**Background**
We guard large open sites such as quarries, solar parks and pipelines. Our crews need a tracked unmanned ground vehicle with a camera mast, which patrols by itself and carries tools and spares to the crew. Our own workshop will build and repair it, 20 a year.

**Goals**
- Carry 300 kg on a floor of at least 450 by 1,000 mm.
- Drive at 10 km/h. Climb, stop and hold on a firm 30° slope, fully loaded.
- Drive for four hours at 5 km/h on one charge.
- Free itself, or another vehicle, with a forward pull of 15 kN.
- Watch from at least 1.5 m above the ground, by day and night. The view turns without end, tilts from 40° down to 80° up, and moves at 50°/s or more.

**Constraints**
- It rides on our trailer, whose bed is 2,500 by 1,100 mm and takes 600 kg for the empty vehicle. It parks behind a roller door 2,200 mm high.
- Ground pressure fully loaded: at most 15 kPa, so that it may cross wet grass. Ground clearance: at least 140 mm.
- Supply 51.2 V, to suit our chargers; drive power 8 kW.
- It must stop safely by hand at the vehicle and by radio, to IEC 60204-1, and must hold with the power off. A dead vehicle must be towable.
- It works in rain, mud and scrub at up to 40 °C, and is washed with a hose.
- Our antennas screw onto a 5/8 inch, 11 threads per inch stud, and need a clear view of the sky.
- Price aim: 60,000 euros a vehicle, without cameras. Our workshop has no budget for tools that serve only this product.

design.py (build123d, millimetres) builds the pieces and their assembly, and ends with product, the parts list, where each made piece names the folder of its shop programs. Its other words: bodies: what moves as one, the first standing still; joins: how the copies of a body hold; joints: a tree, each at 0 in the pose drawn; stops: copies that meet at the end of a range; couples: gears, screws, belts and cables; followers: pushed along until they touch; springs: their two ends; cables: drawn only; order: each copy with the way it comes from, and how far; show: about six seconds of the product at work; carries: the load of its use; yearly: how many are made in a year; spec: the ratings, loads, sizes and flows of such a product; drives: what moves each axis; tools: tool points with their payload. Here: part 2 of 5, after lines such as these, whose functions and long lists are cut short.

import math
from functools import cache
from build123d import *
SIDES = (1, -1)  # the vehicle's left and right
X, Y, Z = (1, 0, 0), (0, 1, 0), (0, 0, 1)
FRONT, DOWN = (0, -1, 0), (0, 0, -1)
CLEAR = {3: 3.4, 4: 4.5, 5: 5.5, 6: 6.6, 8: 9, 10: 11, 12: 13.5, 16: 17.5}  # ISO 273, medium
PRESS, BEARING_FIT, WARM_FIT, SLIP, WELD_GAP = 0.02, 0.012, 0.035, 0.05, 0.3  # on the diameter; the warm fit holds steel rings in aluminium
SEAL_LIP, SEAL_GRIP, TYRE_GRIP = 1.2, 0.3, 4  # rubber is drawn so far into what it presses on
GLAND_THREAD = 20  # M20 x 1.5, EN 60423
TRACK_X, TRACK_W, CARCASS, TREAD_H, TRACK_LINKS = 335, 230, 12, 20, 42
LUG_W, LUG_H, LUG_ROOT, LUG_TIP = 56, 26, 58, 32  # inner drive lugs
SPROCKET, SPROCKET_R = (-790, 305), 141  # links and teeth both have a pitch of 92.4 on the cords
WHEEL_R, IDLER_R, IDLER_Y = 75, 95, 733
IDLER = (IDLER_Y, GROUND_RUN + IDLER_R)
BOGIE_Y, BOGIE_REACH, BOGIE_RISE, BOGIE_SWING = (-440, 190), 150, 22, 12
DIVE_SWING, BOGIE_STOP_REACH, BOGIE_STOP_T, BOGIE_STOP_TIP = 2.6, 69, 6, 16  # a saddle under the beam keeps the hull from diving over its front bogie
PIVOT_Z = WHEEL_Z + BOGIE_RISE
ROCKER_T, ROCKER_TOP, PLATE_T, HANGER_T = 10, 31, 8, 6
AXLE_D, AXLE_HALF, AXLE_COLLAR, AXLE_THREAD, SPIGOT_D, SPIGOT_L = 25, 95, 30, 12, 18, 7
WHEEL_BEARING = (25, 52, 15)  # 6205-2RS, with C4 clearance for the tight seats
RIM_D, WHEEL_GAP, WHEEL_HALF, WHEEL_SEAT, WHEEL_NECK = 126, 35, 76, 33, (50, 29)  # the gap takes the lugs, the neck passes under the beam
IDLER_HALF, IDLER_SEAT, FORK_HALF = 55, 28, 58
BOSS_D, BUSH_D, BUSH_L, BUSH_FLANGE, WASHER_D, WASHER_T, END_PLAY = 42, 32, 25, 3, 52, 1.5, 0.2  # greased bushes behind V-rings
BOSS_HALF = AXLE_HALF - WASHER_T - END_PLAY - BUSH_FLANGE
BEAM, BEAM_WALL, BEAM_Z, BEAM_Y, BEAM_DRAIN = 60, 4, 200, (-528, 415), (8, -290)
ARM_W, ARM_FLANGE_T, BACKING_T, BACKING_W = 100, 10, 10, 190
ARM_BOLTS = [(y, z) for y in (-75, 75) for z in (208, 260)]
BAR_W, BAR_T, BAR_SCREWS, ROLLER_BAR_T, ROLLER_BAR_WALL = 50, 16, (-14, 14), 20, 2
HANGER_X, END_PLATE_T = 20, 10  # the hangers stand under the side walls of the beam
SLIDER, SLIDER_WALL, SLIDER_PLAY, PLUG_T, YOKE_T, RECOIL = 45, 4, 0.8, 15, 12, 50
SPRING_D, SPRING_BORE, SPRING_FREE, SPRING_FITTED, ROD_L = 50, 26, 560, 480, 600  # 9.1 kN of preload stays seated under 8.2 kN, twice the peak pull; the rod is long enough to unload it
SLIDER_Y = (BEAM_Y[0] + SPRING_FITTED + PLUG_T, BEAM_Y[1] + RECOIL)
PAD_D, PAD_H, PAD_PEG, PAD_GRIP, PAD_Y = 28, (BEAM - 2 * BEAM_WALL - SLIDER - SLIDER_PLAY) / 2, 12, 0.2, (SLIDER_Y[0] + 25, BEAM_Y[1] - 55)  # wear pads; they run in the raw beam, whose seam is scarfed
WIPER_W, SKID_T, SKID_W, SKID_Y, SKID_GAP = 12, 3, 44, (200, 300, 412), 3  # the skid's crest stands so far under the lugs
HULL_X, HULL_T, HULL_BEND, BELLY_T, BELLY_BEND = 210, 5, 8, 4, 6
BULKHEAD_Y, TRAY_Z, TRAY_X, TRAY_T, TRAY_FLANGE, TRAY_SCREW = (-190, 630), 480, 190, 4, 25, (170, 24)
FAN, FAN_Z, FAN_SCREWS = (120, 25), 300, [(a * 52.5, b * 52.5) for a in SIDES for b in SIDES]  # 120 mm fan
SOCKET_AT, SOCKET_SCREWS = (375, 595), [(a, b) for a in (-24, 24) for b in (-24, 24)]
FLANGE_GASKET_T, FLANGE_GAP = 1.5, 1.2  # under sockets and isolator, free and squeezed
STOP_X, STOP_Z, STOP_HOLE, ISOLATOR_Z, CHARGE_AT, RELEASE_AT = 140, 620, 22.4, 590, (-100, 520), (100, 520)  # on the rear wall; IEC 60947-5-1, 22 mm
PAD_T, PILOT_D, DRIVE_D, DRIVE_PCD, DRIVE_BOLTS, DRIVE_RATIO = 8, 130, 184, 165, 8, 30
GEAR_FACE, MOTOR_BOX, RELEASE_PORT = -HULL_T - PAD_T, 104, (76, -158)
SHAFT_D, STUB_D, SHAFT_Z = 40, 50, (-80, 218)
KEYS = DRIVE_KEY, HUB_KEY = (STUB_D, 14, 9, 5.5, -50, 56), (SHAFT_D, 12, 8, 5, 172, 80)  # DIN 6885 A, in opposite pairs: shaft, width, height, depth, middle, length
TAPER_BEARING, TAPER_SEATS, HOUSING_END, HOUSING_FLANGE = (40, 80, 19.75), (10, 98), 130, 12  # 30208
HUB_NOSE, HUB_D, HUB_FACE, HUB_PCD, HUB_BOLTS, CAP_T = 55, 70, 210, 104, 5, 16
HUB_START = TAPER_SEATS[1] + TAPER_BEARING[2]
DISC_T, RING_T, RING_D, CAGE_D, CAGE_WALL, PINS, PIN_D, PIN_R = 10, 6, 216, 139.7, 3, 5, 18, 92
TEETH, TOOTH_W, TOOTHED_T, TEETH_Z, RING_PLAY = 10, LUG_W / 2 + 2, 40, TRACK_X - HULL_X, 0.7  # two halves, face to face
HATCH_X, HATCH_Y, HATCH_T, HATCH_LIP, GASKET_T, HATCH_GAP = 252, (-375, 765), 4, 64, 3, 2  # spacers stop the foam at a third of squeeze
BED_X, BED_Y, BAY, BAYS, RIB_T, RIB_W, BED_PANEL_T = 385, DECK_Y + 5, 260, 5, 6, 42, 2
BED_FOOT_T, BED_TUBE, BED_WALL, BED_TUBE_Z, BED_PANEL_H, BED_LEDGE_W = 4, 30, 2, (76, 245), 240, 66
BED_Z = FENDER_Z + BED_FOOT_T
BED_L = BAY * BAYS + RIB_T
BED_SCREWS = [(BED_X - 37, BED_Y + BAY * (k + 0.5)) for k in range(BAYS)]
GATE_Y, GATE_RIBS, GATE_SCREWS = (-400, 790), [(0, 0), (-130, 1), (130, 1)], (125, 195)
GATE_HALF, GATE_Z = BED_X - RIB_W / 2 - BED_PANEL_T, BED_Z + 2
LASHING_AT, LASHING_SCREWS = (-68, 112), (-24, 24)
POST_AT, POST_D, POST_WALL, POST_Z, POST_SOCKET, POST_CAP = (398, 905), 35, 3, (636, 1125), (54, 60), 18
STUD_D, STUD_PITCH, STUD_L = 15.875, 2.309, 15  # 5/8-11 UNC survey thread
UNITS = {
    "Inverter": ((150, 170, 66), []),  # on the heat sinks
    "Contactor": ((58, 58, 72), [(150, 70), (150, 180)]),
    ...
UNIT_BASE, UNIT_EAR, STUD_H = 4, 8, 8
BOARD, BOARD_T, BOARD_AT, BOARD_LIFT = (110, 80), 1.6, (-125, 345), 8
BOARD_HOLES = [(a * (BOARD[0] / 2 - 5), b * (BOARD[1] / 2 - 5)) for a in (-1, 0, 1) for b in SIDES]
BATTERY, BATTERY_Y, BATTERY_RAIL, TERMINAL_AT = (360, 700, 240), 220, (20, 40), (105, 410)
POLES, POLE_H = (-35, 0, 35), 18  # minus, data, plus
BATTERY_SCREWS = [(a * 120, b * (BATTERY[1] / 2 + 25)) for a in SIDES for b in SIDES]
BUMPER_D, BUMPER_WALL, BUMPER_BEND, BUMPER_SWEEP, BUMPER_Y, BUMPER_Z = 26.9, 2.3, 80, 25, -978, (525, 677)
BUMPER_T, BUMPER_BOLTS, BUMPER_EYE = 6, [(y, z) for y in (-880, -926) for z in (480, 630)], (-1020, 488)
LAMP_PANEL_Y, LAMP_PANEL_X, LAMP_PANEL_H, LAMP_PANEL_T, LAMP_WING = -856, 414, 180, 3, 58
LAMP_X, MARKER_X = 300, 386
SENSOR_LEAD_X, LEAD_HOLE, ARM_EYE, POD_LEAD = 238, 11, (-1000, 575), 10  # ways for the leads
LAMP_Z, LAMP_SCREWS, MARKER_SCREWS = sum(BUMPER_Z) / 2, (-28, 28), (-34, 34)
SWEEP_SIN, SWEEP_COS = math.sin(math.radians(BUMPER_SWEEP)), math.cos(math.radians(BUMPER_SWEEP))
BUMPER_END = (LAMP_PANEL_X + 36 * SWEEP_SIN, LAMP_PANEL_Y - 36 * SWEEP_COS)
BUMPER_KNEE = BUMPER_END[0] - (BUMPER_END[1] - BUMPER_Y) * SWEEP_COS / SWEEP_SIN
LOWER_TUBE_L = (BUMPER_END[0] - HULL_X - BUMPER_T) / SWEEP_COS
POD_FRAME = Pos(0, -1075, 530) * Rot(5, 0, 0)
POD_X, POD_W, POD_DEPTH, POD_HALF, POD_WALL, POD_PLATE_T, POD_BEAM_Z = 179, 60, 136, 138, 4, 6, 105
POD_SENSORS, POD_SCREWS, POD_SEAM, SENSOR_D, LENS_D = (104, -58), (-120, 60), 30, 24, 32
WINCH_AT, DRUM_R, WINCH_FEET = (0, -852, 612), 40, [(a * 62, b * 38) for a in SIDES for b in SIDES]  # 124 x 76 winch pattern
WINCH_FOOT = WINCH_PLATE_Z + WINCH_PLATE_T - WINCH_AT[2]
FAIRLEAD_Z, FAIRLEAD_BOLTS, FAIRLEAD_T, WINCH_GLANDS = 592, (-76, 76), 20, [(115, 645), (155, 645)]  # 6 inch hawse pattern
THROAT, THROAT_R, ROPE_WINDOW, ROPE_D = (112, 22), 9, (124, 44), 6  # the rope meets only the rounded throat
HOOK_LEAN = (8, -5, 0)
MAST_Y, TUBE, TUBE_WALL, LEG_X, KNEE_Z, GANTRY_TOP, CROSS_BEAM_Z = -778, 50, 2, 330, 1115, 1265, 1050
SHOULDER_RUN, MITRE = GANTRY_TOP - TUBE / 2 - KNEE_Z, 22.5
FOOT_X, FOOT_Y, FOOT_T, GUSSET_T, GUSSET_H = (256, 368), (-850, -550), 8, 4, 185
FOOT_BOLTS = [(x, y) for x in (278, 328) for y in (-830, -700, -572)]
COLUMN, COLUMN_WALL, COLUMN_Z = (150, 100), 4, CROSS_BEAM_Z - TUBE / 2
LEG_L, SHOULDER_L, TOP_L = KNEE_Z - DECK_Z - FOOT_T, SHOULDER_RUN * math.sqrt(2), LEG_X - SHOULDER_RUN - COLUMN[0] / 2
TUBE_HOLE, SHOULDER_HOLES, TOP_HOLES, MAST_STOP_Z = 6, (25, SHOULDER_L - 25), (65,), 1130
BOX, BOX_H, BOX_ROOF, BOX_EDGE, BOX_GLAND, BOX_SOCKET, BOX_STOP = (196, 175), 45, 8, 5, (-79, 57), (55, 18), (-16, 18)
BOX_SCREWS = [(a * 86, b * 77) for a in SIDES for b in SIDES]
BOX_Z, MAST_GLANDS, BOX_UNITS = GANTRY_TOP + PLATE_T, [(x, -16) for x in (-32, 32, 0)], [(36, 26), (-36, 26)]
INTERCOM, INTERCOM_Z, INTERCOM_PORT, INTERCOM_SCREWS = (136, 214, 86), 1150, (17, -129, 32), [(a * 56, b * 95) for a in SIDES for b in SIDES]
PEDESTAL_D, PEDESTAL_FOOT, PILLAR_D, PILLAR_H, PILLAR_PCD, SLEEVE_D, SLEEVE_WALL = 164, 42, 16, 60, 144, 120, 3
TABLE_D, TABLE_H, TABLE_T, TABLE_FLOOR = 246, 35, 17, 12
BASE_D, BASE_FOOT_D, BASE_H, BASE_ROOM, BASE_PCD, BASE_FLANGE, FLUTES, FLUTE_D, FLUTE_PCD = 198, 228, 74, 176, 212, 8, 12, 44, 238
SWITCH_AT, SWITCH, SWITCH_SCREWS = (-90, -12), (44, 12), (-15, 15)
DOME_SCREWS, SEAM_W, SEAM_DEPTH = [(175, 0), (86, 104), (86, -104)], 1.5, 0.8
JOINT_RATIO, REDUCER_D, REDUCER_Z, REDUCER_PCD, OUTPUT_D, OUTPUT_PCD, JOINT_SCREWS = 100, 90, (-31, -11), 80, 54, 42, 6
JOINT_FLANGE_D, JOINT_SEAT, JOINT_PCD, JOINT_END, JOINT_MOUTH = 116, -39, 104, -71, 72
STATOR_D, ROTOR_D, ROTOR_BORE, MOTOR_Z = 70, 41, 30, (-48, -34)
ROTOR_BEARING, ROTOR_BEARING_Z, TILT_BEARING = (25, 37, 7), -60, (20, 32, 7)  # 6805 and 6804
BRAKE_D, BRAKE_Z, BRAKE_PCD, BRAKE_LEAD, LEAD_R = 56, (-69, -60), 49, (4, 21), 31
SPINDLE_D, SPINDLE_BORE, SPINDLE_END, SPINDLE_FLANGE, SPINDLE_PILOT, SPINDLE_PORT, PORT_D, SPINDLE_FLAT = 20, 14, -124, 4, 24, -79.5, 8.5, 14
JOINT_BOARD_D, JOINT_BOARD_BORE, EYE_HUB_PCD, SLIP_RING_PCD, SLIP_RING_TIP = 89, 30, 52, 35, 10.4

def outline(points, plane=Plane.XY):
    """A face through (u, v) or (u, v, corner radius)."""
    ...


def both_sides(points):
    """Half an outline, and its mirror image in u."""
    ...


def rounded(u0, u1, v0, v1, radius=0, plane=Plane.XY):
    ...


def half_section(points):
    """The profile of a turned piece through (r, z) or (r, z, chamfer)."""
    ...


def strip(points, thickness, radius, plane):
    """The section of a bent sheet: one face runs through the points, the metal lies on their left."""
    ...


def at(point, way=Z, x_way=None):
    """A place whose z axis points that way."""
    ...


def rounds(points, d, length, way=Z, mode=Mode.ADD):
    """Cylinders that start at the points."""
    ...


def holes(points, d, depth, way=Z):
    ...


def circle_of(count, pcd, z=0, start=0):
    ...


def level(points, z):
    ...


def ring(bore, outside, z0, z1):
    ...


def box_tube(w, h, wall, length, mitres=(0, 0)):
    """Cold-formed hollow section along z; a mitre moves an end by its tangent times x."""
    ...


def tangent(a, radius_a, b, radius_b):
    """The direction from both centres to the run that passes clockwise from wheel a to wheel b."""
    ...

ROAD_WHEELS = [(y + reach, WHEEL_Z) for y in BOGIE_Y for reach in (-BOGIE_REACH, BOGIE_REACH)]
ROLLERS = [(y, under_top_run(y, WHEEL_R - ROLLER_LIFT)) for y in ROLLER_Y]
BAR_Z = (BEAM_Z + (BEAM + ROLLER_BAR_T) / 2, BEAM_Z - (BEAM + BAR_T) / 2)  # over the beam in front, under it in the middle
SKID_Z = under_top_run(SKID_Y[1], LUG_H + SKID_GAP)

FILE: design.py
@cache
def make_gate_tube():
    return ring(BED_TUBE - 2 * BED_WALL, BED_TUBE, 1 - GATE_HALF, GATE_HALF - 1)


@cache
def make_bed_foot():
    with BuildPart() as part:
        extrude(rounded(BED_X - 50, BED_X + RIB_W / 2 + BED_PANEL_T, BED_Y - 3, BED_Y + BED_L + 3, 3), BED_FOOT_T / 2, both=True)
        holes(level(BED_SCREWS, -BED_FOOT_T / 2), CLEAR[6], BED_FOOT_T)
    return part.part


@cache
def make_bed_panel():
    with BuildPart() as part:
        extrude(rounded(RIB_T, BED_L, 0, BED_PANEL_H, 3), BED_PANEL_T)
        holes([(y - BED_Y, GATE_Z - BED_Z + z, 0) for y in GATE_Y for z in GATE_SCREWS], CLEAR[6], BED_PANEL_T)
    return part.part


@cache
def make_bed_ledge():
    """Caps the panel between the gates."""
    edge = GATE_HALF + BED_PANEL_T
    with BuildPart() as part:
        extrude(rounded(edge - BED_LEDGE_W, edge, *HATCH_Y, 8), BED_PANEL_T / 2, both=True)
        holes(level(BED_SCREWS, -BED_PANEL_T / 2), 10, BED_PANEL_T)  # for the driver
    return part.part


@cache
def make_lashing_eye():
    with BuildPart() as part:
        extrude(rounded(-17, 17, -34, 34, 12), 4)
        with Locations(at((0, 0, 14), Y)):
            Torus(14, 4)
        split(bisect_by=Plane.XY)
        holes([(0, v, 0) for v in LASHING_SCREWS], CLEAR[6], 4)
    return part.part


@cache
def make_antenna_post():
    return ring(POST_D - 2 * POST_WALL, POST_D, 0, POST_Z[1] - POST_Z[0])


@cache
def make_post_cap():
    spigot, stud = POST_D / 2 - POST_WALL - 0.2, STUD_D / 2
    with BuildPart() as part:
        revolve(half_section([(3.5, -12), (spigot, -12, 1), (spigot, 0), (22, 0, 1), (22, POST_CAP, 1), (6.2, POST_CAP), (6.2, POST_CAP + 4), (stud, POST_CAP + 4), (stud, POST_CAP + STUD_L, 1.5), (3.5, POST_CAP + STUD_L)]), Axis.Z)
    return part.part


@cache
def make_antenna():
    with BuildPart() as part:
        revolve(outline([(0, 0), (63, 0), (63, 14, 3), (57, 19), (53, 58, 16), (0, 62)], Plane.XZ), Axis.Z)
        holes([(0, 0, 0)], STUD_D, STUD_L + 3)
        rounds([(-38, 0, 0)], 14, 16, DOWN)  # capped connector underneath
    return part.part


@cache
def make_star_knob():
    with BuildPart() as part:
        rounds([(0, 0, 0)], 8, 12)
        rounds([(0, 0, 12)], 16, 10)
        with BuildSketch(Plane.XY.offset(22)):
            Circle(22)
            with PolarLocations(25, 5):
                Circle(10, mode=Mode.SUBTRACT)
        extrude(amount=12)
    return part.part


# Running gear

def track_line(offset):
    """The loop that lies so far outside the track's inner face, in (y, z)."""
    wheels = [(SPROCKET, SPROCKET_R), (IDLER, IDLER_R), (ROAD_WHEELS[0], WHEEL_R)]
    angles = [tangent(*wheels[k], *wheels[(k + 1) % 3]) for k in range(3)]
    with BuildLine() as line:
        for k in range(3):
            first, second, come = wheels[k], wheels[(k + 1) % 3], angles[k]
            wrap = (come - angles[(k + 1) % 3]) % math.tau
            start, *arc = [Vector(*centre) + Vector(math.cos(a), math.sin(a)) * (r + offset) for (centre, r), a in ((first, come), (second, come), (second, come - wrap / 2), (second, come - wrap))]
            Line(start, arc[0])
            ThreePointArc(*arc)
    return line.edges()


def track_places(phase):
    """One place for each link, on the cords: x along the track, y outward, z across."""
    edges, places = track_line(CARCASS / 2), []
    pitch = sum(e.length for e in edges) / TRACK_LINKS
    for k in range(TRACK_LINKS):
        run = (k + phase) * pitch
        for edge in edges:
            if 0 <= run < edge.length:
                places.append(at(edge.position_at(run / edge.length), Z, edge.tangent_at(run / edge.length)))
            run -= edge.length
    return places


def track_block(root, tip, height):
    """A block on the band, from (length, z0, z1) at its root to the same at its tip."""
    with BuildPart() as part:
        loft([rounded(-length / 2, length / 2, z0, z1, plane=Plane.XZ.offset(-y)) for (length, z0, z1), y in ((root, 0), (tip, height))], ruled=True)
    return part.part


@cache
def make_track():
    half, tread, lug = TRACK_W / 2, CARCASS / 2 + TREAD_H, -CARCASS / 2 - LUG_H
    with BuildPart() as part:
        extrude(Face(Wire(track_line(CARCASS)), [Wire(track_line(0))]), half, both=True)
        for phase, block in ((0, track_block((56, 4, half - 1), (36, 14, half - 14), tread)), (0.5, track_block((56, 1 - half, -4), (36, 14 - half, -14), tread)), (0, track_block((LUG_ROOT, -LUG_W / 2, LUG_W / 2), (LUG_TIP, 6 - LUG_W / 2, LUG_W / 2 - 6), lug))):
            with Locations(*track_places(phase)):
                add(block)
        split(bisect_by=Plane.XZ, keep=Keep.BOTTOM)  # the floor flattens the blocks at the ends of the ground run
    return part.part


def spool(rim, half, waist, seat, dish, neck=None):
    """Two rims on one hub, with a bearing seat in each end."""
    _, outside, width = WHEEL_BEARING
    end = [(neck[0] / 2, neck[1]), (waist / 2, neck[1])] if neck else []
    end += [(waist / 2, WHEEL_GAP), (rim / 2, WHEEL_GAP, 1), (rim / 2, half, 1), (dish / 2, half), (dish / 2 - 4, seat + width), ((outside - WARM_FIT) / 2, seat + width, 0.5), ((outside - WARM_FIT) / 2, seat), (outside / 2 - 5, seat)]
    with BuildPart() as part:
        revolve(half_section([*end, *[(r, -z, *c) for r, z, *c in reversed(end)]]), Axis.Z)
    return part.part


@cache
def make_wheel_spool():
    return spool(RIM_D, WHEEL_HALF, 60, WHEEL_SEAT, RIM_D - 10, WHEEL_NECK)


@cache
def make_idler_spool():
    return spool(2 * IDLER_R, IDLER_HALF, 68, IDLER_SEAT, 2 * IDLER_R - 14)


@cache
def make_tyre():
    bore = (RIM_D - TYRE_GRIP) / 2
    with BuildPart() as part:
        revolve(half_section([(bore, WHEEL_GAP), (WHEEL_R, WHEEL_GAP, 3), (WHEEL_R, WHEEL_HALF, 3), (bore, WHEEL_HALF)]), Axis.Z)
    return part.part


def axle(half, d, seat=0):
    """A pin with a tapped spigot at each end, which its plate locates; a collar between the seats locates the bearings."""
    spigot = (SPIGOT_D - SLIP) / 2
    end = [(AXLE_COLLAR / 2, seat), (d / 2, seat)] if seat else []
    end += [(d / 2, half, 0.5), (spigot, half), (spigot, half + SPIGOT_L, 0.5), (0, half + SPIGOT_L)]
    with BuildPart() as part:
        revolve(half_section([*end, *[(r, -z, *c) for r, z, *c in reversed(end)]]), Axis.Z)
        for s in SIDES:
            holes([(0, 0, s * (half + SPIGOT_L))], AXLE_THREAD, 36, (0, 0, -s))
    return part.part


@cache
def make_wheel_axle():
    return axle(AXLE_HALF, AXLE_D + BEARING_FIT, WHEEL_SEAT)


@cache
def make_idler_axle():
    return axle(FORK_HALF, AXLE_D + BEARING_FIT, IDLER_SEAT)


@cache
def make_pivot_shaft():
    return axle(AXLE_HALF, AXLE_D - SLIP)


@cache
def make_wheel_spacer():
    return ring(AXLE_D + 0.2, 32, WHEEL_SEAT + WHEEL_BEARING[2], AXLE_HALF)


@cache
def make_idler_spacer():
    return ring(AXLE_D + 0.2, 32, IDLER_SEAT + WHEEL_BEARING[2], FORK_HALF)


@cache
def make_rocker():
    """At full swing its flat top meets the frame's arm, or its shoulder the bogie stop."""
    reach, low = BOGIE_REACH, -BOGIE_RISE
    with BuildPart() as part:
        extrude(outline(both_sides([(75, ROCKER_TOP, 60), (reach + 30, low + 28, 26), (reach + 30, low - 30, 26), (reach - 28, low - 30, 30), (reach - 62, low - 14, 60)])), ROCKER_T)
        holes([(0, 0, 0), (-reach, low, 0), (reach, low, 0)], SPIGOT_D, ROCKER_T)
    return part.part


@cache
def make_bogie_stop():
    """Straddles the beam from below, and meets both rockers, so that the bogie does not twist."""
    foot = PIVOT_Z + ROCKER_TOP + BOGIE_STOP_REACH * math.tan(math.radians(DIVE_SWING)) - BEAM_Z
    tip, seat, top = AXLE_HALF + ROCKER_T + 2, (BEAM + WELD_GAP) / 2, BEAM / 2 - 2 * BEAM_WALL
    with BuildPart() as part:
        extrude(outline(both_sides([(tip, foot, 2), (tip, foot + BOGIE_STOP_TIP, 6), (seat + 10, top, 6), (seat, top), (seat, -BEAM / 2, 2 * BEAM_WALL)])), BOGIE_STOP_T)
    return part.part


@cache
def make_pivot_boss():
    end = [(BOSS_D / 2, BOSS_HALF, 1), (BUSH_D / 2, BOSS_HALF, 0.5), (BUSH_D / 2, BOSS_HALF - BUSH_L - 2), (15, BOSS_HALF - BUSH_L - 2)]
    with BuildPart() as part:
        revolve(half_section([*end, *[(r, -z, *c) for r, z, *c in reversed(end)]]), Axis.Z)
        holes([(0, -BOSS_D / 2, 0)], 6, 8, Y)  # for the grease nipple
    return part.part


@cache
def make_bush():
    with BuildPart() as part:
        add(ring(AXLE_D, BUSH_D + 2 * PRESS, BOSS_HALF - BUSH_L, BOSS_HALF))
        add(ring(AXLE_D, 39, BOSS_HALF, BOSS_HALF + BUSH_FLANGE))
    return part.part


@cache
def make_thrust_washer():
    return ring(AXLE_D + 0.2, WASHER_D, AXLE_HALF - WASHER_T, AXLE_HALF)


@cache
def make_pivot_seal():
    return ring(BOSS_D - SEAL_LIP, WASHER_D - 1, BOSS_HALF - 6, AXLE_HALF - WASHER_T + SEAL_GRIP)


@cache
def make_grease_nipple():
    with BuildPart() as part:
        with BuildSketch():
            RegularPolygon(3.5, 6, major_radius=False)
        extrude(amount=3)
        revolve(half_section([(0, -5.5), (3, -5.5), (3, 3), (2.2, 3), (2.2, 6), (3.25, 7), (3.25, 10, 1.5), (0, 10)]), Axis.Z)
    return part.part


@cache
def make_hanger():
    top = BEAM_Z - BEAM / 2 - PIVOT_Z
    with BuildPart() as part:
        extrude(outline(both_sides([(62, top), (28, -37, 26)])), HANGER_T)
        holes([(0, 0, 0)], BOSS_D + WELD_GAP, HANGER_T)
    return part.part


@cache
def make_track_beam():
    with BuildPart() as part:
        add(box_tube(BEAM, BEAM, BEAM_WALL, BEAM_Y[1] - BEAM_Y[0]))
        holes([(0, BEAM / 2, BEAM_DRAIN[1] - BEAM_Y[0])], BEAM_DRAIN[0], BEAM_WALL, FRONT)
    return part.part


@cache
def make_skid():
    """Halves the free span of the top run, and keeps its lugs off the beam and the yoke when it is slack."""
    (front, crest, back), top = SKID_Y, BEAM_Z + BEAM / 2
    with BuildPart() as part:
        extrude(strip([(front, top), (crest, SKID_Z - SKID_T), (back, top)], SKID_T, 2 * SKID_T, Plane.YZ), SKID_W / 2, both=True)
    return part.part


@cache
def make_beam_end():
    with BuildPart() as part:
        extrude(rounded(-28, 28, -28, 28, 5), END_PLATE_T)
        holes([(0, 0, 0)], CLEAR[16], END_PLATE_T)
    return part.part


@cache
def make_frame_arm():
    return box_tube(ARM_W, BEAM, BEAM_WALL, TRACK_X - BEAM / 2 - HULL_X - ARM_FLANGE_T)


@cache
def make_arm_flange():
    with BuildPart() as part:
        extrude(outline(both_sides([(BACKING_W / 2, 276, 12), (BACKING_W / 2, 190, 12), (ARM_W / 2 + 10, 162, 12)])), ARM_FLANGE_T)
        holes(level(ARM_BOLTS, 0), 12, ARM_FLANGE_T)
        extrude(rounded(-38, 38, BEAM_Z - 13, BEAM_Z + 22, 12), ARM_FLANGE_T, mode=Mode.SUBTRACT)
    return part.part


@cache
def make_roller_bar():
    return box_tube(BAR_W, ROLLER_BAR_T, ROLLER_BAR_WALL, 2 * AXLE_HALF)


@cache
def make_bracket_bar():
    with BuildPart() as part:
        Box(BAR_W, BAR_T, 2 * AXLE_HALF)
        for s in SIDES:
            holes([(u, 0, s * AXLE_HALF) for u in BAR_SCREWS], 8, 24, (0, 0, -s))
    return part.part


def axle_slot(way):
    """Takes an axle's spigot from that side, and seats it in its round end."""
    with BuildSketch() as sketch:
        SlotCenterPoint(Vector(way) * 20, (0, 0), SPIGOT_D + 0.3)
    return sketch.sketch


@cache
def make_roller_post():
    """Its slot lets the roller lift out, as the hull stands in the way of the inner screw."""
    foot = BAR_Z[0] - ROLLER_BAR_T / 2 - ROLLERS[0][1]
    with BuildPart() as part:
        extrude(outline(both_sides([(BAR_W / 2 + 11, foot), (24, 26, 12)])), PLATE_T)
        extrude(axle_slot(Y), PLATE_T, mode=Mode.SUBTRACT)
    return part.part


@cache
def make_roller_bracket():
    """Carries the middle roller."""
    foot = BAR_Z[1] - ROLLERS[1][1]
    with BuildPart() as part:
        extrude(outline([(-30, foot - 14, 8), (30, foot - 14, 8), (30, -62, 8), (112, -45, 10), (45, 42, 15), (-80, 56, 15), (-172, 8, 10), (-30, -62, 8)]), PLATE_T)
        extrude(outline([(-26, -42, 5), (-26, 33, 5), (-76, 39, 5), (-132, 9, 5)]), PLATE_T, mode=Mode.SUBTRACT)
        extrude(outline([(26, -44, 5), (82, -33, 5), (26, 36, 5)]), PLATE_T, mode=Mode.SUBTRACT)
        holes([(0, 0, 0)], SPIGOT_D, PLATE_T)
        holes([(u, foot, 0) for u in BAR_SCREWS], CLEAR[8], PLATE_T)
    return part.part


PAD_WAYS = [X, Y, (-1, 0, 0), FRONT]


@cache
def make_slider():
    with BuildPart() as part:
        add(box_tube(SLIDER, SLIDER, SLIDER_WALL, SLIDER_Y[1] - SLIDER_Y[0]))
        for way in PAD_WAYS:
            holes([(0, 0, y - SLIDER_Y[0]) for y in PAD_Y], PAD_PEG, SLIDER / 2, way)
    return part.part


@cache
def make_slider_pad():
    peg = (PAD_PEG + PAD_GRIP) / 2
    with BuildPart() as part:
        revolve(half_section([(0, -SLIDER_WALL), (peg, -SLIDER_WALL, 0.5), (peg, 0), (PAD_D / 2, 0), (PAD_D / 2, PAD_H, 1), (0, PAD_H)]), Axis.Z)
    return part.part


@cache
def make_slider_wiper():
    bore = BEAM - 2 * BEAM_WALL
    with BuildPart() as part:
        with BuildSketch():
            RectangleRounded(bore, bore, BEAM_WALL)
            RectangleRounded(SLIDER - 1, SLIDER - 1, 2 * SLIDER_WALL - 0.5, mode=Mode.SUBTRACT)
        extrude(amount=WIPER_W)
    return part.part


@cache
def make_slider_plug():
    with BuildPart() as part:
        extrude(rounded(-24, 24, -24, 24, 5), PLUG_T)
        holes([(0, 0, 0)], 16, PLUG_T)
    return part.part


@cache
def make_yoke():
    """Flush with the slider's top, under the track's lugs."""
    with BuildPart() as part:
        extrude(rounded(-FORK_HALF - 15, FORK_HALF + 15, -40, SLIDER / 2, 6), YOKE_T)
    return part.part


@cache
def make_fork():
    root, high = SLIDER_Y[1] + YOKE_T - IDLER_Y, BEAM_Z - IDLER[1]
    with BuildPart() as part:
        extrude(outline([(root, high + 21), (root, high - 34), (-6, -30, 20), (28, -24, 10), (28, 28, 12)]), PLATE_T)
        extrude(axle_slot(X), PLATE_T, mode=Mode.SUBTRACT)  # the track pulls the axle home
    return part.part


@cache
def make_recoil_spring():
    return ring(SPRING_BORE, SPRING_D, 0, SPRING_FITTED)


# Track drive

@cache
def make_gearbox():
    f = GEAR_FACE
    with BuildPart() as part:
        revolve(half_section([(PILOT_D / 2, f), (DRIVE_D / 2, f, 1), (DRIVE_D / 2, f - 22), (74, f - 22), (74, f - 82), (12.05, f - 82), (12.05, f - 77), (62, f - 77), (62, f - 26), (38, f - 26), (38, f - 6), (PILOT_D / 2, f - 6)]), Axis.Z)
        holes(circle_of(DRIVE_BOLTS, DRIVE_PCD, f), 10, 22, DOWN)
    return part.part


def key_roof(key):
    d, _, height, depth, *_ = key
    return d / 2 - depth + height + 0.3


def hub_keyways(key, z):
    return rounded(-key_roof(key), key_roof(key), -key[1] / 2, key[1] / 2, plane=Plane.XY.offset(z))


@cache
def make_planet_carrier():
    f = GEAR_FACE
    with BuildPart() as part:
        revolve(half_section([(STUB_D / 2, f - 7, 1), (37.95, f - 7), (37.95, f - 26.1), (61, f - 26.1), (61, f - 76), (12.5, f - 76), (12.5, f - 68), (STUB_D / 2, f - 68)]), Axis.Z)
        extrude(hub_keyways(DRIVE_KEY, f), -68, mode=Mode.SUBTRACT)
    return part.part


@cache
def make_sun_gear():
    return ring(0, 24, GEAR_FACE - 82, GEAR_FACE - 69)


@cache
def make_traction_stator():
    f = GEAR_FACE - 82
    with BuildPart() as part:
        revolve(half_section([(12.05, f), (DRIVE_D / 2, f, 1), (DRIVE_D / 2, f - 68, 1), (12.05, f - 68), (12.05, f - 60), (56, f - 60), (56, f - 8), (12.05, f - 8)]), Axis.Z)
        for z in (8, 16, 24, 40, 48, 56):
            add(ring(150, DRIVE_D, f - z - 4, f - z), mode=Mode.SUBTRACT)  # between the cooling ribs
        extrude(rounded(68, MOTOR_BOX, -30, 30, 4, Plane.XY.offset(f - 14)), -40)  # terminal box
    return part.part


@cache
def make_traction_rotor():
    f = GEAR_FACE - 82
    with BuildPart() as part:
        rounds([(0, 0, f)], 24, 106, DOWN)
        rounds([(0, 0, f - 8.1)], 110, 51.8, DOWN)
    return part.part


@cache
def make_traction_brake():
    f = GEAR_FACE - 150
    with BuildPart() as part:
        add(ring(26, 128, f - 30, f))
        holes([(0, 0, f - 4)], 100, 8, DOWN)
        rounds([(RELEASE_PORT[0], 0, GEAR_FACE + RELEASE_PORT[1])], 12, 16, (-1, 0, 0))  # takes the cable of the hand release
    return part.part


@cache
def make_traction_brake_disc():
    return ring(24, 98, GEAR_FACE - 161.7, GEAR_FACE - 154.3)


@cache
def make_traction_encoder():
    f = GEAR_FACE - 180
    with BuildPart() as part:
        revolve(half_section([(12.5, f), (30, f), (30, f - 13, 2), (0, f - 13), (0, f - 9), (12.5, f - 9)]), Axis.Z)
    return part.part


@cache
def make_output_housing():
    pilot, seat, end = PILOT_D / 2 - SLIP / 2, (TAPER_BEARING[1] - WARM_FIT) / 2, GEAR_FACE - 5
    with BuildPart() as part:
        revolve(half_section([(seat, end, 1), (pilot, end, 1), (pilot, 0), (94, 0, 1), (94, HOUSING_FLANGE, 1), (58, HOUSING_FLANGE), (50, HOUSING_FLANGE + 14), (50, HOUSING_END, 1), (seat, HOUSING_END, 1),
                              (seat, TAPER_SEATS[1]), (35, TAPER_SEATS[1]), (35, TAPER_SEATS[0]), (seat, TAPER_SEATS[0])]), Axis.Z)
        holes(circle_of(DRIVE_BOLTS, DRIVE_PCD), CLEAR[10], HOUSING_FLANGE)
    return part.part


def keyway(key, press=PRESS):
    d, width, _, depth, z, length = key
    with BuildSketch(Plane.YZ.offset(d / 2 - depth)) as sketch:
        with Locations((0, z)):
            SlotOverall(length, width - press, rotation=90)
    return sketch.sketch


@cache
def make_output_shaft():
    r, stub, seat, collar = (SHAFT_D - SLIP) / 2, (STUB_D - SLIP) / 2, (SHAFT_D + BEARING_FIT) / 2, TAPER_SEATS[0] - TAPER_BEARING[2]
    with BuildPart() as part:
        revolve(half_section([(0, SHAFT_Z[0]), (stub, SHAFT_Z[0], 1), (stub, collar), (seat, collar), (seat, HUB_START - 2), (r, HUB_START), (r, SHAFT_Z[1], 1), (0, SHAFT_Z[1])]), Axis.Z)
        for key in KEYS:
            for turn in (0, 180):
                extrude(Rot(0, 0, turn) * keyway(key), key[3], mode=Mode.SUBTRACT)
        holes([(0, 0, SHAFT_Z[1])], 12, 32, DOWN)
    return part.part


@cache
def make_key(key):
    with BuildPart() as part:
        extrude(keyway(key, 0), key[2])
    return part.part


@cache
def make_bearing_spacer():
    """Takes the cap screw's force from cone to cone; it is faced to suit, to leave the rollers 0.03 of end play."""
    return ring(SHAFT_D + 0.3, 48, *TAPER_SEATS)


@cache
def make_output_seal():
    return ring(HUB_NOSE - SEAL_LIP, TAPER_BEARING[1] + SEAL_GRIP, HOUSING_END - 10, HOUSING_END)


@cache
def make_sprocket_hub():
    r, nose, end = SHAFT_D / 2, HUB_START, HUB_FACE + DISC_T
    with BuildPart() as part:
        revolve(half_section([(r, nose, 0.5), (HUB_NOSE / 2, nose, 1.5), (HUB_NOSE / 2, HOUSING_END + 3), (30, HOUSING_END + 3, 1), (30, HUB_FACE - 19), (HUB_D / 2, HUB_FACE - 14), (66, HUB_FACE - 14, 1), (66, HUB_FACE, 1), (HUB_D / 2, HUB_FACE), (HUB_D / 2, end, 1), (r, end, 0.5)]), Axis.Z)
        extrude(hub_keyways(HUB_KEY, nose), end - nose, mode=Mode.SUBTRACT)
        holes(circle_of(HUB_BOLTS, HUB_PCD, HUB_FACE), 10, 14, DOWN)
    return part.part


@cache
def make_hub_cap():
    with BuildPart() as part:
        revolve(half_section([(CLEAR[12] / 2, 0), (33, 0, 0.5), (33, CAP_T, 3), (10, CAP_T), (10, 6), (CLEAR[12] / 2, 6)]), Axis.Z)
    return part.part


@cache
def make_sprocket_drum():
    """Carries the track's tension from the toothed wheel to the disc."""
    return ring(CAGE_D - 2 * CAGE_WALL, CAGE_D, TEETH_Z - TOOTHED_T, HUB_FACE)


@cache
def make_sprocket_ring():
    with BuildPart() as part:
        add(ring(CAGE_D + WELD_GAP, RING_D, 0, RING_T))
        holes(circle_of(PINS, 2 * PIN_R), PIN_D + WELD_GAP, RING_T)
    return part.part


def lug_pocket():
    """The room for one lug, on the y axis; its flanks run on past the rim."""
    root, tip, cords = SPROCKET_R - LUG_H - 2, LUG_TIP / 2 + 2, SPROCKET_R + CARCASS / 2
    flare = (LUG_ROOT / 2 + 3.5 - tip) / (cords - root)
    return outline(both_sides([(tip, root, 6), (tip + 48 * flare, root + 48, 6)]))


POCKET_ANGLES = [360 * (k + 0.5) / TEETH - 90 for k in range(TEETH)]


@cache
def make_toothed_wheel():
    """One half: its teeth bear on half the width of the lugs, and its flange guides them."""
    with BuildPart() as part:
        add(ring(CAGE_D + RING_PLAY, 2 * SPROCKET_R, 0, TOOTHED_T))
        for angle in POCKET_ANGLES:
            extrude(Rot(0, 0, angle) * lug_pocket(), TOOTH_W, mode=Mode.SUBTRACT)
        holes(circle_of(PINS, 2 * PIN_R), PIN_D + WELD_GAP, TOOTHED_T)
    return part.part

@cache
def make_sprocket_disc():
    with BuildPart() as part:
        add(ring(HUB_D + 0.3, 2 * SPROCKET_R - 6, 0, DISC_T))
        with BuildSketch():
            Circle(120)
            Circle(74, mode=Mode.SUBTRACT)
            with PolarLocations(PIN_R, PINS):
                Rectangle(70, 40, mode=Mode.SUBTRACT)
            fillet(vertices(), 10)
        extrude(amount=DISC_T, mode=Mode.SUBTRACT)
        holes(circle_of(PINS, 2 * PIN_R), PIN_D + WELD_GAP, DISC_T)
        holes(circle_of(HUB_BOLTS, HUB_PCD), CLEAR[10], DISC_T)
    return part.part


@cache
def make_sprocket_pin():
    """Carries the torque; it ends short of the wheel's face, so that its screw clamps both halves on the ring."""
    end = TEETH_Z - TOOTHED_T + 0.5
    with BuildPart() as part:
        add(ring(0, PIN_D, end, HUB_FACE + DISC_T))
        holes([(0, 0, end)], 8, 24)
    return part.part


@cache
def make_pin_washer():
    return ring(8.4, 30, 0, 3)


# Electrics

def unit_holes(name):
    w, length, _ = UNITS[name][0]
    return [(x, e * (length / 2 + UNIT_EAR)) for x in ((-w / 2 + 12, w / 2 - 12) if w > 100 else (0,)) for e in SIDES]


UNIT_SCREWS = [(x + u, y + v) for name, (_, places) in UNITS.items() for x, y in places for u, v in unit_holes(name)]
TRAY_SCREWS = [(s * TRAY_SCREW[0], y + e * TRAY_SCREW[1]) for y, e in zip(BULKHEAD_Y, (-1, 1)) for s in SIDES]


def unit_studs(name, end):
    """The terminals at the front (-1) or the rear (1) of a unit's top."""
    w, length, _ = UNITS[name][0]
    count = max(2, (w - 10) // 18)
    return [(18 * (k - (count - 1) / 2), end * (length / 2 - 12)) for k in range(count)]


@cache
def make_unit(name):
    """A cased unit on a base with ears; a row of terminals stands at each end of its top."""
    w, length, height = UNITS[name][0]
    with BuildPart() as part:
        extrude(rounded(-w / 2, w / 2, -length / 2 - 2 * UNIT_EAR, length / 2 + 2 * UNIT_EAR, 5), UNIT_BASE)
        extrude(rounded(-w / 2, w / 2, -length / 2, length / 2, 20 if name == "Contactor" else 5), height)
        rounds(level(unit_studs(name, -1) + unit_studs(name, 1), height), 12, STUD_H)
        holes(level(unit_holes(name), 0), CLEAR[5], UNIT_BASE)
    return part.part


def make_tray():
    """Its flanges stiffen it between the bulkheads."""
    (front, back), flat, (x, y) = BULKHEAD_Y, TRAY_X - TRAY_T - BELLY_BEND, TERMINAL_AT
    with BuildPart() as part:
        extrude(rounded(-flat, flat, front - 40, back + 40, 10), TRAY_T)
        extrude(strip(both_sides([(TRAY_X, -TRAY_FLANGE), (TRAY_X, TRAY_T)]), TRAY_T, BELLY_BEND, Plane.XZ.offset(10 - back)), back - front - 20)
        extrude(rounded(x - 55, x + 55, y - 30, y + 30, 15), TRAY_T, mode=Mode.SUBTRACT)
        holes(level(TRAY_SCREWS, 0), CLEAR[5], TRAY_T)
        holes(level(UNIT_SCREWS, 0), 5, TRAY_T)
        holes([(BOARD_AT[0] + u, BOARD_AT[1] + v, 0) for u, v in BOARD_HOLES], 3, TRAY_T)
    return part.part


def make_fan():
    size, depth = FAN
    with BuildPart() as part:
        extrude(rounded(-size / 2, size / 2, -size / 2, size / 2, 6), depth)
        holes([(0, 0, 0)], size - 4, depth)
        holes(level(FAN_SCREWS, 0), CLEAR[4], depth)
        rounds([(0, 0, 0)], 44, depth)
        for w, h in ((size, 5), (5, size)):
            extrude(rounded(-w / 2, w / 2, -h / 2, h / 2), 4)
    return part.part


def make_battery():
    w, length, height = BATTERY
    with BuildPart() as part:
        extrude(rounded(-w / 2, w / 2, -length / 2, length / 2, 12), height)
        extrude(rounded(-160, 160, -length / 2 - 42, length / 2 + 42, 8), 6)
        rounds([(TERMINAL_AT[0] + u, TERMINAL_AT[1] - BATTERY_Y, height) for u in POLES], 22, POLE_H)
        holes(level(BATTERY_SCREWS, 0), CLEAR[8], 6)
        for x in (-168, 162):
            extrude(rounded(-length / 2 - 36, length / 2 + 36, height - 40, height, 18, Plane.YZ.offset(x)), 6)  # four lifting ears
            holes([(x, e * (length / 2 + 17), height - 20) for e in SIDES], 20, 6, X)
    return part.part


def make_vehicle_board():
    with BuildPart() as part:
        extrude(rounded(-BOARD[0] / 2, BOARD[0] / 2, -BOARD[1] / 2, BOARD[1] / 2, 3), BOARD_T)
        holes(level(BOARD_HOLES, 0), 3.2, BOARD_T)
    return part.part


@cache
def make_board_spacer():
    return ring(3.2, 6, 0, BOARD_LIFT)


def flanged():
    """The flange and the barrel behind it that sockets and handles share."""
    extrude(rounded(-32, 32, -32, 32, 8, Plane.XY.offset(FLANGE_GAP)), 6 - FLANGE_GAP)
    rounds([(0, 0, FLANGE_GAP)], 42, 40 + FLANGE_GAP, DOWN)
    holes(level(SOCKET_SCREWS, 0), CLEAR[5], 6)


@cache
def make_flange_gasket():
    with BuildPart() as part:
        extrude(rounded(-32, 32, -32, 32, 8), FLANGE_GASKET_T)
        holes([(0, 0, 0)], 44, FLANGE_GASKET_T)
        holes(level(SOCKET_SCREWS, 0), CLEAR[5], FLANGE_GASKET_T)
    return part.part


@cache
def make_socket():
    with BuildPart() as part:
        flanged()
        revolve(half_section([(0, 6), (21, 6), (21, 22), (25, 22), (25, 42, 3), (0, 42)]), Axis.Z)
    return part.part


def make_charging_socket():
    """Its keyed oblong shell takes no payload plug."""
    with BuildPart() as part:
        flanged()
        extrude(outline([(-26, -15, 4), (26, -15, 4), (20, 15, 6), (-20, 15, 6)], Plane.XY.offset(6)), 34)
    return part.part


def make_release_handle():
    """Pulled and turned, it holds both traction brakes open for towing."""
    with BuildPart() as part:
        flanged()
        rounds([(0, 0, 6)], 14, 26)
        rounds([(-32, 0, 32)], 16, 64, X)
    return part.part


def make_isolator():
    with BuildPart() as part:
        flanged()
        rounds([(0, 0, 6)], 44, 10)
        extrude(rounded(-7, 7, -26, 26, 5, Plane.XY.offset(16)), 20)
    return part.part


@cache
def make_stop_button():
    with BuildPart() as part:
        revolve(half_section([(0, -50), (11, -50), (11, 0), (15, 0), (15, 10), (9, 10), (9, 18), (20, 18), (20, 30, 5), (0, 30)]), Axis.Z)
    return part.part


@cache
def make_stop_nut():
    return ring(22, 30, -BELLY_T - 7, -BELLY_T)


# Bumper, lamps, pods and winch

def make_bumper_tube():
    with BuildPart() as part:
        with BuildLine() as path:
            FilletPolyline(*both_sides([(BUMPER_END[0], BUMPER_END[1] - BUMPER_Y), (BUMPER_KNEE, 0)]), radius=BUMPER_BEND)
        with BuildSketch(Plane((BUMPER_END[0], BUMPER_END[1] - BUMPER_Y, 0), z_dir=(SWEEP_COS, SWEEP_SIN, 0))):
            Circle(BUMPER_D / 2)
            Circle(BUMPER_D / 2 - BUMPER_WALL, mode=Mode.SUBTRACT)
        sweep(path=path.wire())
    return part.part


@cache
def make_lower_tube():
    with BuildPart() as part:
        add(ring(BUMPER_D - 2 * BUMPER_WALL, BUMPER_D, 0, LOWER_TUBE_L + BUMPER_D))
        split(bisect_by=Plane((0, 0, LOWER_TUBE_L), z_dir=(-SWEEP_SIN, 0, SWEEP_COS)), keep=Keep.BOTTOM)
    return part.part


@cache
def make_lamp_panel():
    with BuildPart() as part:
        path = [(HULL_X + BUMPER_T, 0), (LAMP_PANEL_X, 0), (LAMP_PANEL_X + LAMP_WING * SWEEP_SIN, -LAMP_WING * SWEEP_COS)]
        extrude(strip(path, LAMP_PANEL_T, HULL_BEND, Plane.XY), LAMP_PANEL_H / 2, both=True)
        holes([*[(LAMP_X, 0, v) for v in LAMP_SCREWS], *[(MARKER_X, 0, v) for v in MARKER_SCREWS]], CLEAR[5], LAMP_PANEL_T, Y)
        holes([(x, 0, 0) for x in (SENSOR_LEAD_X, LAMP_X, MARKER_X)], LEAD_HOLE, LAMP_PANEL_T, Y)
    return part.part


@cache
def make_grommet():
    r = (LEAD_HOLE + SEAL_GRIP) / 2
    with BuildPart() as part:
        revolve(half_section([(2.5, 2), (8, 2, 1), (8, 0), (r, 0), (r, -7, 1), (2.5, -7)]), Axis.Z)
    return part.part


@cache
def make_bumper_arm():
    top, low = ((POD_FRAME * Pos(0, POD_PLATE_T, w)).position for w in (POD_HALF, -70))
    with BuildPart() as part:
        extrude(outline([(-842, 458, 8), (low.Y, low.Z), (top.Y, top.Z), (BUMPER_Y - 40, BUMPER_Z[1]), (-842, BUMPER_Z[1], 8)]), BUMPER_T)
        holes([(BUMPER_Y, BUMPER_Z[1], 0)], BUMPER_D + WELD_GAP, BUMPER_T)
        holes(level(BUMPER_BOLTS, 0), CLEAR[10], BUMPER_T)
        holes([(*BUMPER_EYE, 0)], 22, BUMPER_T)  # for a shackle
        holes([(*ARM_EYE, 0)], LEAD_HOLE, BUMPER_T)  # sensor lead
    return part.part


def make_pod_beam():
    return box_tube(TUBE, TUBE, TUBE_WALL, 2 * HULL_X)


@cache
def make_pod_plate():
    with BuildPart() as part:
        extrude(rounded(-POD_W / 2 - 2, HULL_X + 4 - POD_X, -POD_HALF, POD_HALF, 5), POD_PLATE_T)
        holes([(0, v, 0) for v in POD_SCREWS], CLEAR[6], POD_PLATE_T)
        holes([(0, POD_LEAD, 0)], LEAD_HOLE, POD_PLATE_T)
    return part.part


@cache
def make_buffer_pod():
    """z points forward from its plate, y up."""
    shape = [(-POD_HALF, 0), (POD_HALF, 0), (POD_HALF + 8, POD_DEPTH), (-102, POD_DEPTH)]
    room = [(POD_WALL - POD_HALF, 0), (POD_HALF - POD_WALL, 0), (POD_HALF + 3, POD_DEPTH - 14), (-100, POD_DEPTH - 14)]
    with BuildPart() as part:
        extrude(outline(shape, Plane.YZ), POD_W / 2, both=True)
        fillet([e for e in part.edges() if e.center().Z > 1], 7)
        with BuildSketch(Plane.XY.offset(POD_SEAM)):
            Rectangle(2 * POD_W, 3 * POD_HALF)
            low, high = (root + (tip - root) * POD_SEAM / POD_DEPTH for root, tip in ((shape[0][0], shape[3][0]), (shape[1][0], shape[2][0])))
            add(rounded(SEAM_DEPTH - POD_W / 2, POD_W / 2 - SEAM_DEPTH, low + 1.5 * SEAM_DEPTH, high - SEAM_DEPTH, 7), mode=Mode.SUBTRACT)
        extrude(amount=SEAM_W, mode=Mode.SUBTRACT)  # seam
        extrude(outline(room, Plane.YZ), POD_W / 2 - POD_WALL, both=True, mode=Mode.SUBTRACT)
        for v in POD_SCREWS:
            extrude(rounded(1 - POD_W / 2 + 2, POD_W / 2 - 3, v - 9, v + 9), 18)
        holes([(0, v, 0) for v in POD_SCREWS], 7, 15)
        for v in POD_SENSORS:
            extrude(rounded(-16, 16, v - 19, v + 19, 6, Plane.XY.offset(POD_DEPTH)), -6, mode=Mode.SUBTRACT)
        holes([(0, v, POD_DEPTH) for v in POD_SENSORS], SENSOR_D + 0.3, 20, DOWN)
    return part.part


@cache
def make_range_sensor():
    with BuildPart() as part:
        rounds([(0, 0, 0)], 29, 3)
        rounds([(0, 0, 0)], SENSOR_D, 30, DOWN)
    return part.part


LENSES = [(a * 21, b * 21) for a in SIDES for b in SIDES]


@cache
def make_lamp():
    with BuildPart() as part:
        extrude(rounded(-44, 44, -44, 44, 12), 42)
        holes(level(LENSES, 42), LENS_D, 2, DOWN)
        holes([(0, v, 0) for v in LAMP_SCREWS], 5, 12)
    return part.part


@cache
def make_lamp_lens():
    with BuildPart() as part:
        revolve(outline([(0, 0), (LENS_D / 2, 0), (LENS_D / 2, 3), (10, 5.5), (0, 6.5)], Plane.XZ), Axis.Z)
    return part.part


@cache
def make_marker_lamp():
    with BuildPart() as part:
        extrude(rounded(-14, 14, -48, 48, 10), 24)
        fillet(part.edges().group_by(Axis.Z)[-1], 8)
        holes([(0, v, 0) for v in MARKER_SCREWS], 5, 12)
    return part.part


def make_winch():
    with BuildPart() as part:
        for s in SIDES:
            extrude(outline([(-50, WINCH_FOOT), (50, WINCH_FOOT), (54, 52, 20), (-54, 52, 20)], Plane.YZ.offset(s * 60)), 15, both=True)
        revolve(outline([(75, 0), (75, 50), (182, 50, 18), (182, 0)]), Axis.X)  # motor
        revolve(outline([(-75, 0), (-75, 53), (-112, 53), (-112, 48), (-122, 48), (-122, 53), (-156, 53, 8), (-156, 24), (-180, 24, 4), (-180, 0)]), Axis.X)  # gear and clutch
        extrude(rounded(-75, 75, -34, 34, plane=Plane.XY.offset(52)), 6)
        holes([(-62, 0, 0)], 40, 124, X)
        holes(level(WINCH_FEET, WINCH_FOOT), 8, 20)
    return part.part


def make_winch_drum():
    with BuildPart() as part:
        revolve(outline([(-61.9, 0), *both_sides([(61.9, 19.95), (44.5, 19.95), (44.5, 48), (41, 48), (41, DRUM_R)])[::-1], (61.9, 0)]), Axis.X)
    return part.part


def make_winch_plug():
    with BuildPart() as part:
        for x in (-66, -26):
            extrude(rounded(x - 11, x + 11, 58, 82, 7, Plane.XZ.offset(-62)), 165)
        extrude(rounded(-66, -26, -22, -2, plane=Plane.XY.offset(58)), 21)
    return part.part


def make_fairlead():
    with BuildPart() as part:
        with BuildSketch():
            SlotOverall(200, 56)
            SlotOverall(*THROAT, mode=Mode.SUBTRACT)
        extrude(amount=FAIRLEAD_T)
        back, front = part.faces().filter_by(Plane.XY).sort_by(Axis.Z)
        fillet([*back.inner_wires()[0].edges(), *front.inner_wires()[0].edges()], THROAT_R)
        fillet(part.faces().sort_by(Axis.Z)[-1].outer_wire().edges(), 6)
        holes([(x, 0, 0) for x in FAIRLEAD_BOLTS], CLEAR[10], FAIRLEAD_T)
        holes([(x, 0, FAIRLEAD_T) for x in FAIRLEAD_BOLTS], 17, 10, DOWN)
    return part.part


def make_hook():
    with BuildPart() as upright:
        with BuildSketch(Plane.YZ):
            with Locations((0, -20)):
                Circle(9)
        revolve(axis=Axis((0, 0, -46), Y), revolution_arc=-280)
        rounds([(0, 0, 0)], 14, 20, DOWN)
    with BuildPart() as part:
        add(upright.part, rotation=HOOK_LEAN)
    return part.part


def make_pull_strap():
    with BuildPart() as part:
        extrude(strip([(-2, -7), (-60, 20), (-212, -16), (-247, -38), (-263, -78)], 2, 30, Plane.YZ), 20, both=True)
        add(make_hook(), mode=Mode.SUBTRACT)
    return max(part.solids(), key=lambda solid: solid.volume)


# Gantry and pedestal

@cache
def make_gantry_foot():
    middle = (FOOT_X[0] + FOOT_X[1]) / 2
    with BuildPart() as part:
        extrude(rounded(FOOT_X[0] - middle, FOOT_X[1] - middle, *FOOT_Y, 14), FOOT_T)
        holes([(x - middle, y, 0) for x, y in FOOT_BOLTS], CLEAR[10], FOOT_T)
    return part.part


@cache
def make_gantry_leg():
    with BuildPart() as part:
        add(box_tube(TUBE, TUBE, TUBE_WALL, LEG_L, (0, MITRE)))
        holes([(-TUBE / 2, 0, 8)], TUBE_HOLE, TUBE_WALL, X)  # drain
    return part.part


def pierced_tube(length, mitres, places):
    with BuildPart() as part:
        add(box_tube(TUBE, TUBE, TUBE_WALL, length, mitres))
        holes([(0, -TUBE / 2, z) for z in places], TUBE_HOLE, TUBE, Y)
    return part.part


@cache
def make_gantry_shoulder():
    return pierced_tube(SHOULDER_L, (-MITRE, MITRE), SHOULDER_HOLES)


@cache
def make_gantry_top():
    return pierced_tube(TOP_L, (-MITRE, 0), TOP_HOLES)


@cache
def make_gantry_beam():
    return box_tube(TUBE, TUBE, TUBE_WALL, LEG_X - TUBE / 2 - COLUMN[0] / 2)


@cache
def make_gusset():
    with BuildPart() as part:
        extrude(outline([(FOOT_Y[0] + 12, 0), (FOOT_Y[1] - 14, 0), (FOOT_Y[1] - 14, 8), (MAST_Y + TUBE / 2 - 4, GUSSET_H, 5), (MAST_Y - TUBE / 2 + 4, GUSSET_H, 5), (FOOT_Y[0] + 12, 8)]), GUSSET_T)
    return part.part


def make_gantry_column():
    with BuildPart() as part:
        add(box_tube(*COLUMN, COLUMN_WALL, GANTRY_TOP - COLUMN_Z))
        holes([(u, -COLUMN[1] / 2, INTERCOM_Z - COLUMN_Z + v) for u, v in INTERCOM_SCREWS], 4, COLUMN_WALL, Y)
        holes([(0, COLUMN[1] / 2, MAST_STOP_Z - COLUMN_Z)], STOP_HOLE, COLUMN_WALL, FRONT)
    return part.part


def box_outline():
    return rounded(-BOX[0] / 2, BOX[0] / 2, -BOX[1] / 2, BOX[1] / 2, 8)


def make_gantry_plate():
    with BuildPart() as part:
        extrude(box_outline(), PLATE_T)
        holes(level(BOX_SCREWS, 0), 6, PLATE_T)
        holes([(x, y + v, 0) for x, y in BOX_UNITS for v in SWITCH_SCREWS], 4, PLATE_T)
        holes(level(MAST_GLANDS, 0), GLAND_THREAD, PLATE_T)
    return part.part


def make_intercom():
    w, h, depth = INTERCOM
    with BuildPart() as part:
        extrude(rounded(-w / 2, w / 2, -h / 2, h / 2, 8), depth)
        chamfer(part.edges().group_by(Axis.Z)[-1], 4)
        with BuildSketch(Plane.XY.offset(depth - 28)):
            Rectangle(w + 2, h + 2)
            RectangleRounded(w - 4, h - 4, 6, mode=Mode.SUBTRACT)
        extrude(amount=2, mode=Mode.SUBTRACT)  # the lid's seam
        revolve(Pos(0, 34) * half_section([(0, depth), (48, depth), (42, depth - 12), (32, depth - 12), (28, depth - 3), (7, depth - 2), (7, depth - 8), (0, depth - 8)]), Axis((0, 34, 0), Z), mode=Mode.SUBTRACT)
        rounds([INTERCOM_PORT], 20, 24, Y)  # its own gland
        holes(level(INTERCOM_SCREWS, 0), CLEAR[4], depth)
        holes(level(INTERCOM_SCREWS, 10), 10, depth)
    return part.part


PILLARS = circle_of(4, PILLAR_PCD, start=45)


def box_room():
    return rounded(8 - BOX[0] / 2, BOX[0] / 2 - 8, -68, 68, 11)


def make_junction_box():
    with BuildPart() as part:
        extrude(box_outline(), BOX_H)
        fillet(part.edges().group_by(Axis.Z)[-1], BOX_EDGE)
        extrude(box_room(), BOX_H - BOX_ROOF, mode=Mode.SUBTRACT)
        holes(level(BOX_SCREWS, 0), CLEAR[6], BOX_H)
        holes(PILLARS, CLEAR[8], BOX_H)
        holes([(*BOX_GLAND, BOX_H)], GLAND_THREAD, BOX_ROOF, DOWN)
        holes([(BOX_SOCKET[0], -BOX[1] / 2, BOX_SOCKET[1])], GLAND_THREAD, 22, Y)
        extrude(rounded(BOX_STOP[0] - 21, BOX_STOP[0] + 21, BELLY_T - BOX[1] / 2, -60, 5), BOX_H - BOX_ROOF, mode=Mode.SUBTRACT)  # thins the wall for the stop button and its nut
        holes([(BOX_STOP[0], -BOX[1] / 2, BOX_STOP[1])], STOP_HOLE, 2 * BELLY_T, Y)
    return part.part


SLEEVE_SPIGOT = SLEEVE_D / 2 - SLEEVE_WALL - 0.25


def make_pedestal_foot():
    r, h = PEDESTAL_D / 2, PEDESTAL_FOOT
    with BuildPart() as part:
        revolve(half_section([(52, 0), (r, 0, 1), (r, h, 2), (SLEEVE_SPIGOT, h), (SLEEVE_SPIGOT, h + 4, 1), (52, h + 4)]), Axis.Z)
        holes(PILLARS, CLEAR[8], h)
    return part.part


@cache
def make_pillar():
    with BuildPart() as part:
        revolve(half_section([(0, 0), (PILLAR_D / 2, 0, 0.5), (PILLAR_D / 2, PILLAR_H, 0.5), (0, PILLAR_H)]), Axis.Z)
        holes([(0, 0, 0)], 8, 22)
        holes([(0, 0, PILLAR_H)], 8, 22, DOWN)
    return part.part


def make_pedestal_sleeve():
    return ring(SLEEVE_D - 2 * SLEEVE_WALL, SLEEVE_D, 0, PILLAR_H - 0.5)


BASE_SCREWS = circle_of(FLUTES // 2, BASE_PCD, start=45)


def make_pedestal_table():
    r, h, pilot = PEDESTAL_D / 2, TABLE_H, BASE_ROOM / 2 - SLIP
    with BuildPart() as part:
        revolve(half_section([(13, -4), (SLEEVE_SPIGOT, -4, 1), (SLEEVE_SPIGOT, 0), (r, 0, 2), (r, h - TABLE_T), (TABLE_D / 2, h - TABLE_T, 2), (TABLE_D / 2, h, 1), (pilot, h), (pilot, h + 3, 1), (55, h + 3), (55, TABLE_FLOOR), (13, TABLE_FLOOR)]), Axis.Z)
        holes(PILLARS, CLEAR[8], h + 3)
        holes([(x, y, h - 9) for x, y, _ in PILLARS], 15, 12)
        holes([(x, y, h) for x, y, _ in BASE_SCREWS], 6, TABLE_T, DOWN)
        holes(circle_of(3, SLIP_RING_PCD, TABLE_FLOOR), 3, TABLE_FLOOR + 4, DOWN)
        holes([(-40, 0, -4)], 16, TABLE_FLOOR + 4)  # lead to the slip ring
    return part.part


def make_slip_ring():
    with BuildPart() as part:
        revolve(half_section([(0, -42), (12.5, -42), (12.5, 0), (22, 0), (22, 3), (SPINDLE_BORE / 2 + SLIP, 3), (SPINDLE_BORE / 2 + SLIP, -36), (0, -36)]), Axis.Z)
        holes(circle_of(3, SLIP_RING_PCD), CLEAR[3], 3)
    return part.part


def make_slip_ring_rotor():
    with BuildPart() as part:
        add(ring(0, SPINDLE_BORE, -35.9, 4))
        add(ring(0, SLIP_RING_TIP, 4, 15))
    return part.part


def make_drive_sleeve():
    """Lets the spindle turn the slip ring without bearing on it."""
    return ring(SLIP_RING_TIP - 0.4, SPINDLE_BORE + 0.6, 6, 15)


# Joint module

@cache
def make_joint_housing():
    """The rotor's bearing is shut in between a shoulder and the brake."""
    r, (face, _), seat, shoulder = REDUCER_D / 2, REDUCER_Z, (ROTOR_BEARING[1] - BEARING_FIT) / 2, ROTOR_BEARING_Z + ROTOR_BEARING[2]
    with BuildPart() as part:
        revolve(half_section([(r + SLIP / 2, face), (r + SLIP / 2, face + 2, 0.5), (r + 3, face + 2), (r + 3, face), (JOINT_FLANGE_D / 2, face, 0.5), (JOINT_FLANGE_D / 2, JOINT_SEAT, 0.5), (r - SLIP / 2, JOINT_SEAT), (r - SLIP / 2, JOINT_END, 1),
                              (JOINT_MOUTH / 2, JOINT_END), (JOINT_MOUTH / 2, BRAKE_Z[1]), (seat, BRAKE_Z[1], 0.5), (seat, shoulder), (16.5, shoulder), (16.5, MOTOR_Z[0] - 2), (33.8, MOTOR_Z[0] - 2), (33.8, MOTOR_Z[0]), (STATOR_D / 2 + SLIP / 2, MOTOR_Z[0]), (STATOR_D / 2 + SLIP / 2, face, 0.5)]), Axis.Z)
        holes(circle_of(JOINT_SCREWS, REDUCER_PCD, face), 4, 14, DOWN)
        holes(circle_of(JOINT_SCREWS, JOINT_PCD, face), CLEAR[4], face - JOINT_SEAT, DOWN)
        holes(circle_of(3, BRAKE_PCD, BRAKE_Z[1]), 3, 10)
        holes(circle_of(3, REDUCER_PCD + 1, JOINT_END, 90), 3, 10)
        holes([(-LEAD_R, 0, BRAKE_Z[1]), (0, LEAD_R, BRAKE_Z[1])], 5, 10)  # the motor's and its Hall sensors' leads
    return part.part


@cache
def make_joint_stator():
    return ring(ROTOR_D + 1, STATOR_D, *MOTOR_Z)


@cache
def make_joint_rotor():
    return ring(ROTOR_BORE, ROTOR_D, *MOTOR_Z)


@cache
def make_rotor_shaft():
    r, bore, seat, shoulder = (ROTOR_BEARING[0] + BEARING_FIT) / 2, SPINDLE_D / 2 + 0.5, ROTOR_BORE / 2 - SLIP / 2, ROTOR_BEARING_Z + ROTOR_BEARING[2]
    with BuildPart() as part:
        revolve(half_section([(bore, -20), (r, -20, 0.5), (r, -30), (17, -30), (17, MOTOR_Z[1]), (seat, MOTOR_Z[1]), (seat, MOTOR_Z[0] - 1), (14, MOTOR_Z[0] - 1), (14, shoulder), (r, shoulder), (r, -67, 0.5), (bore, -67)]), Axis.Z)
    return part.part
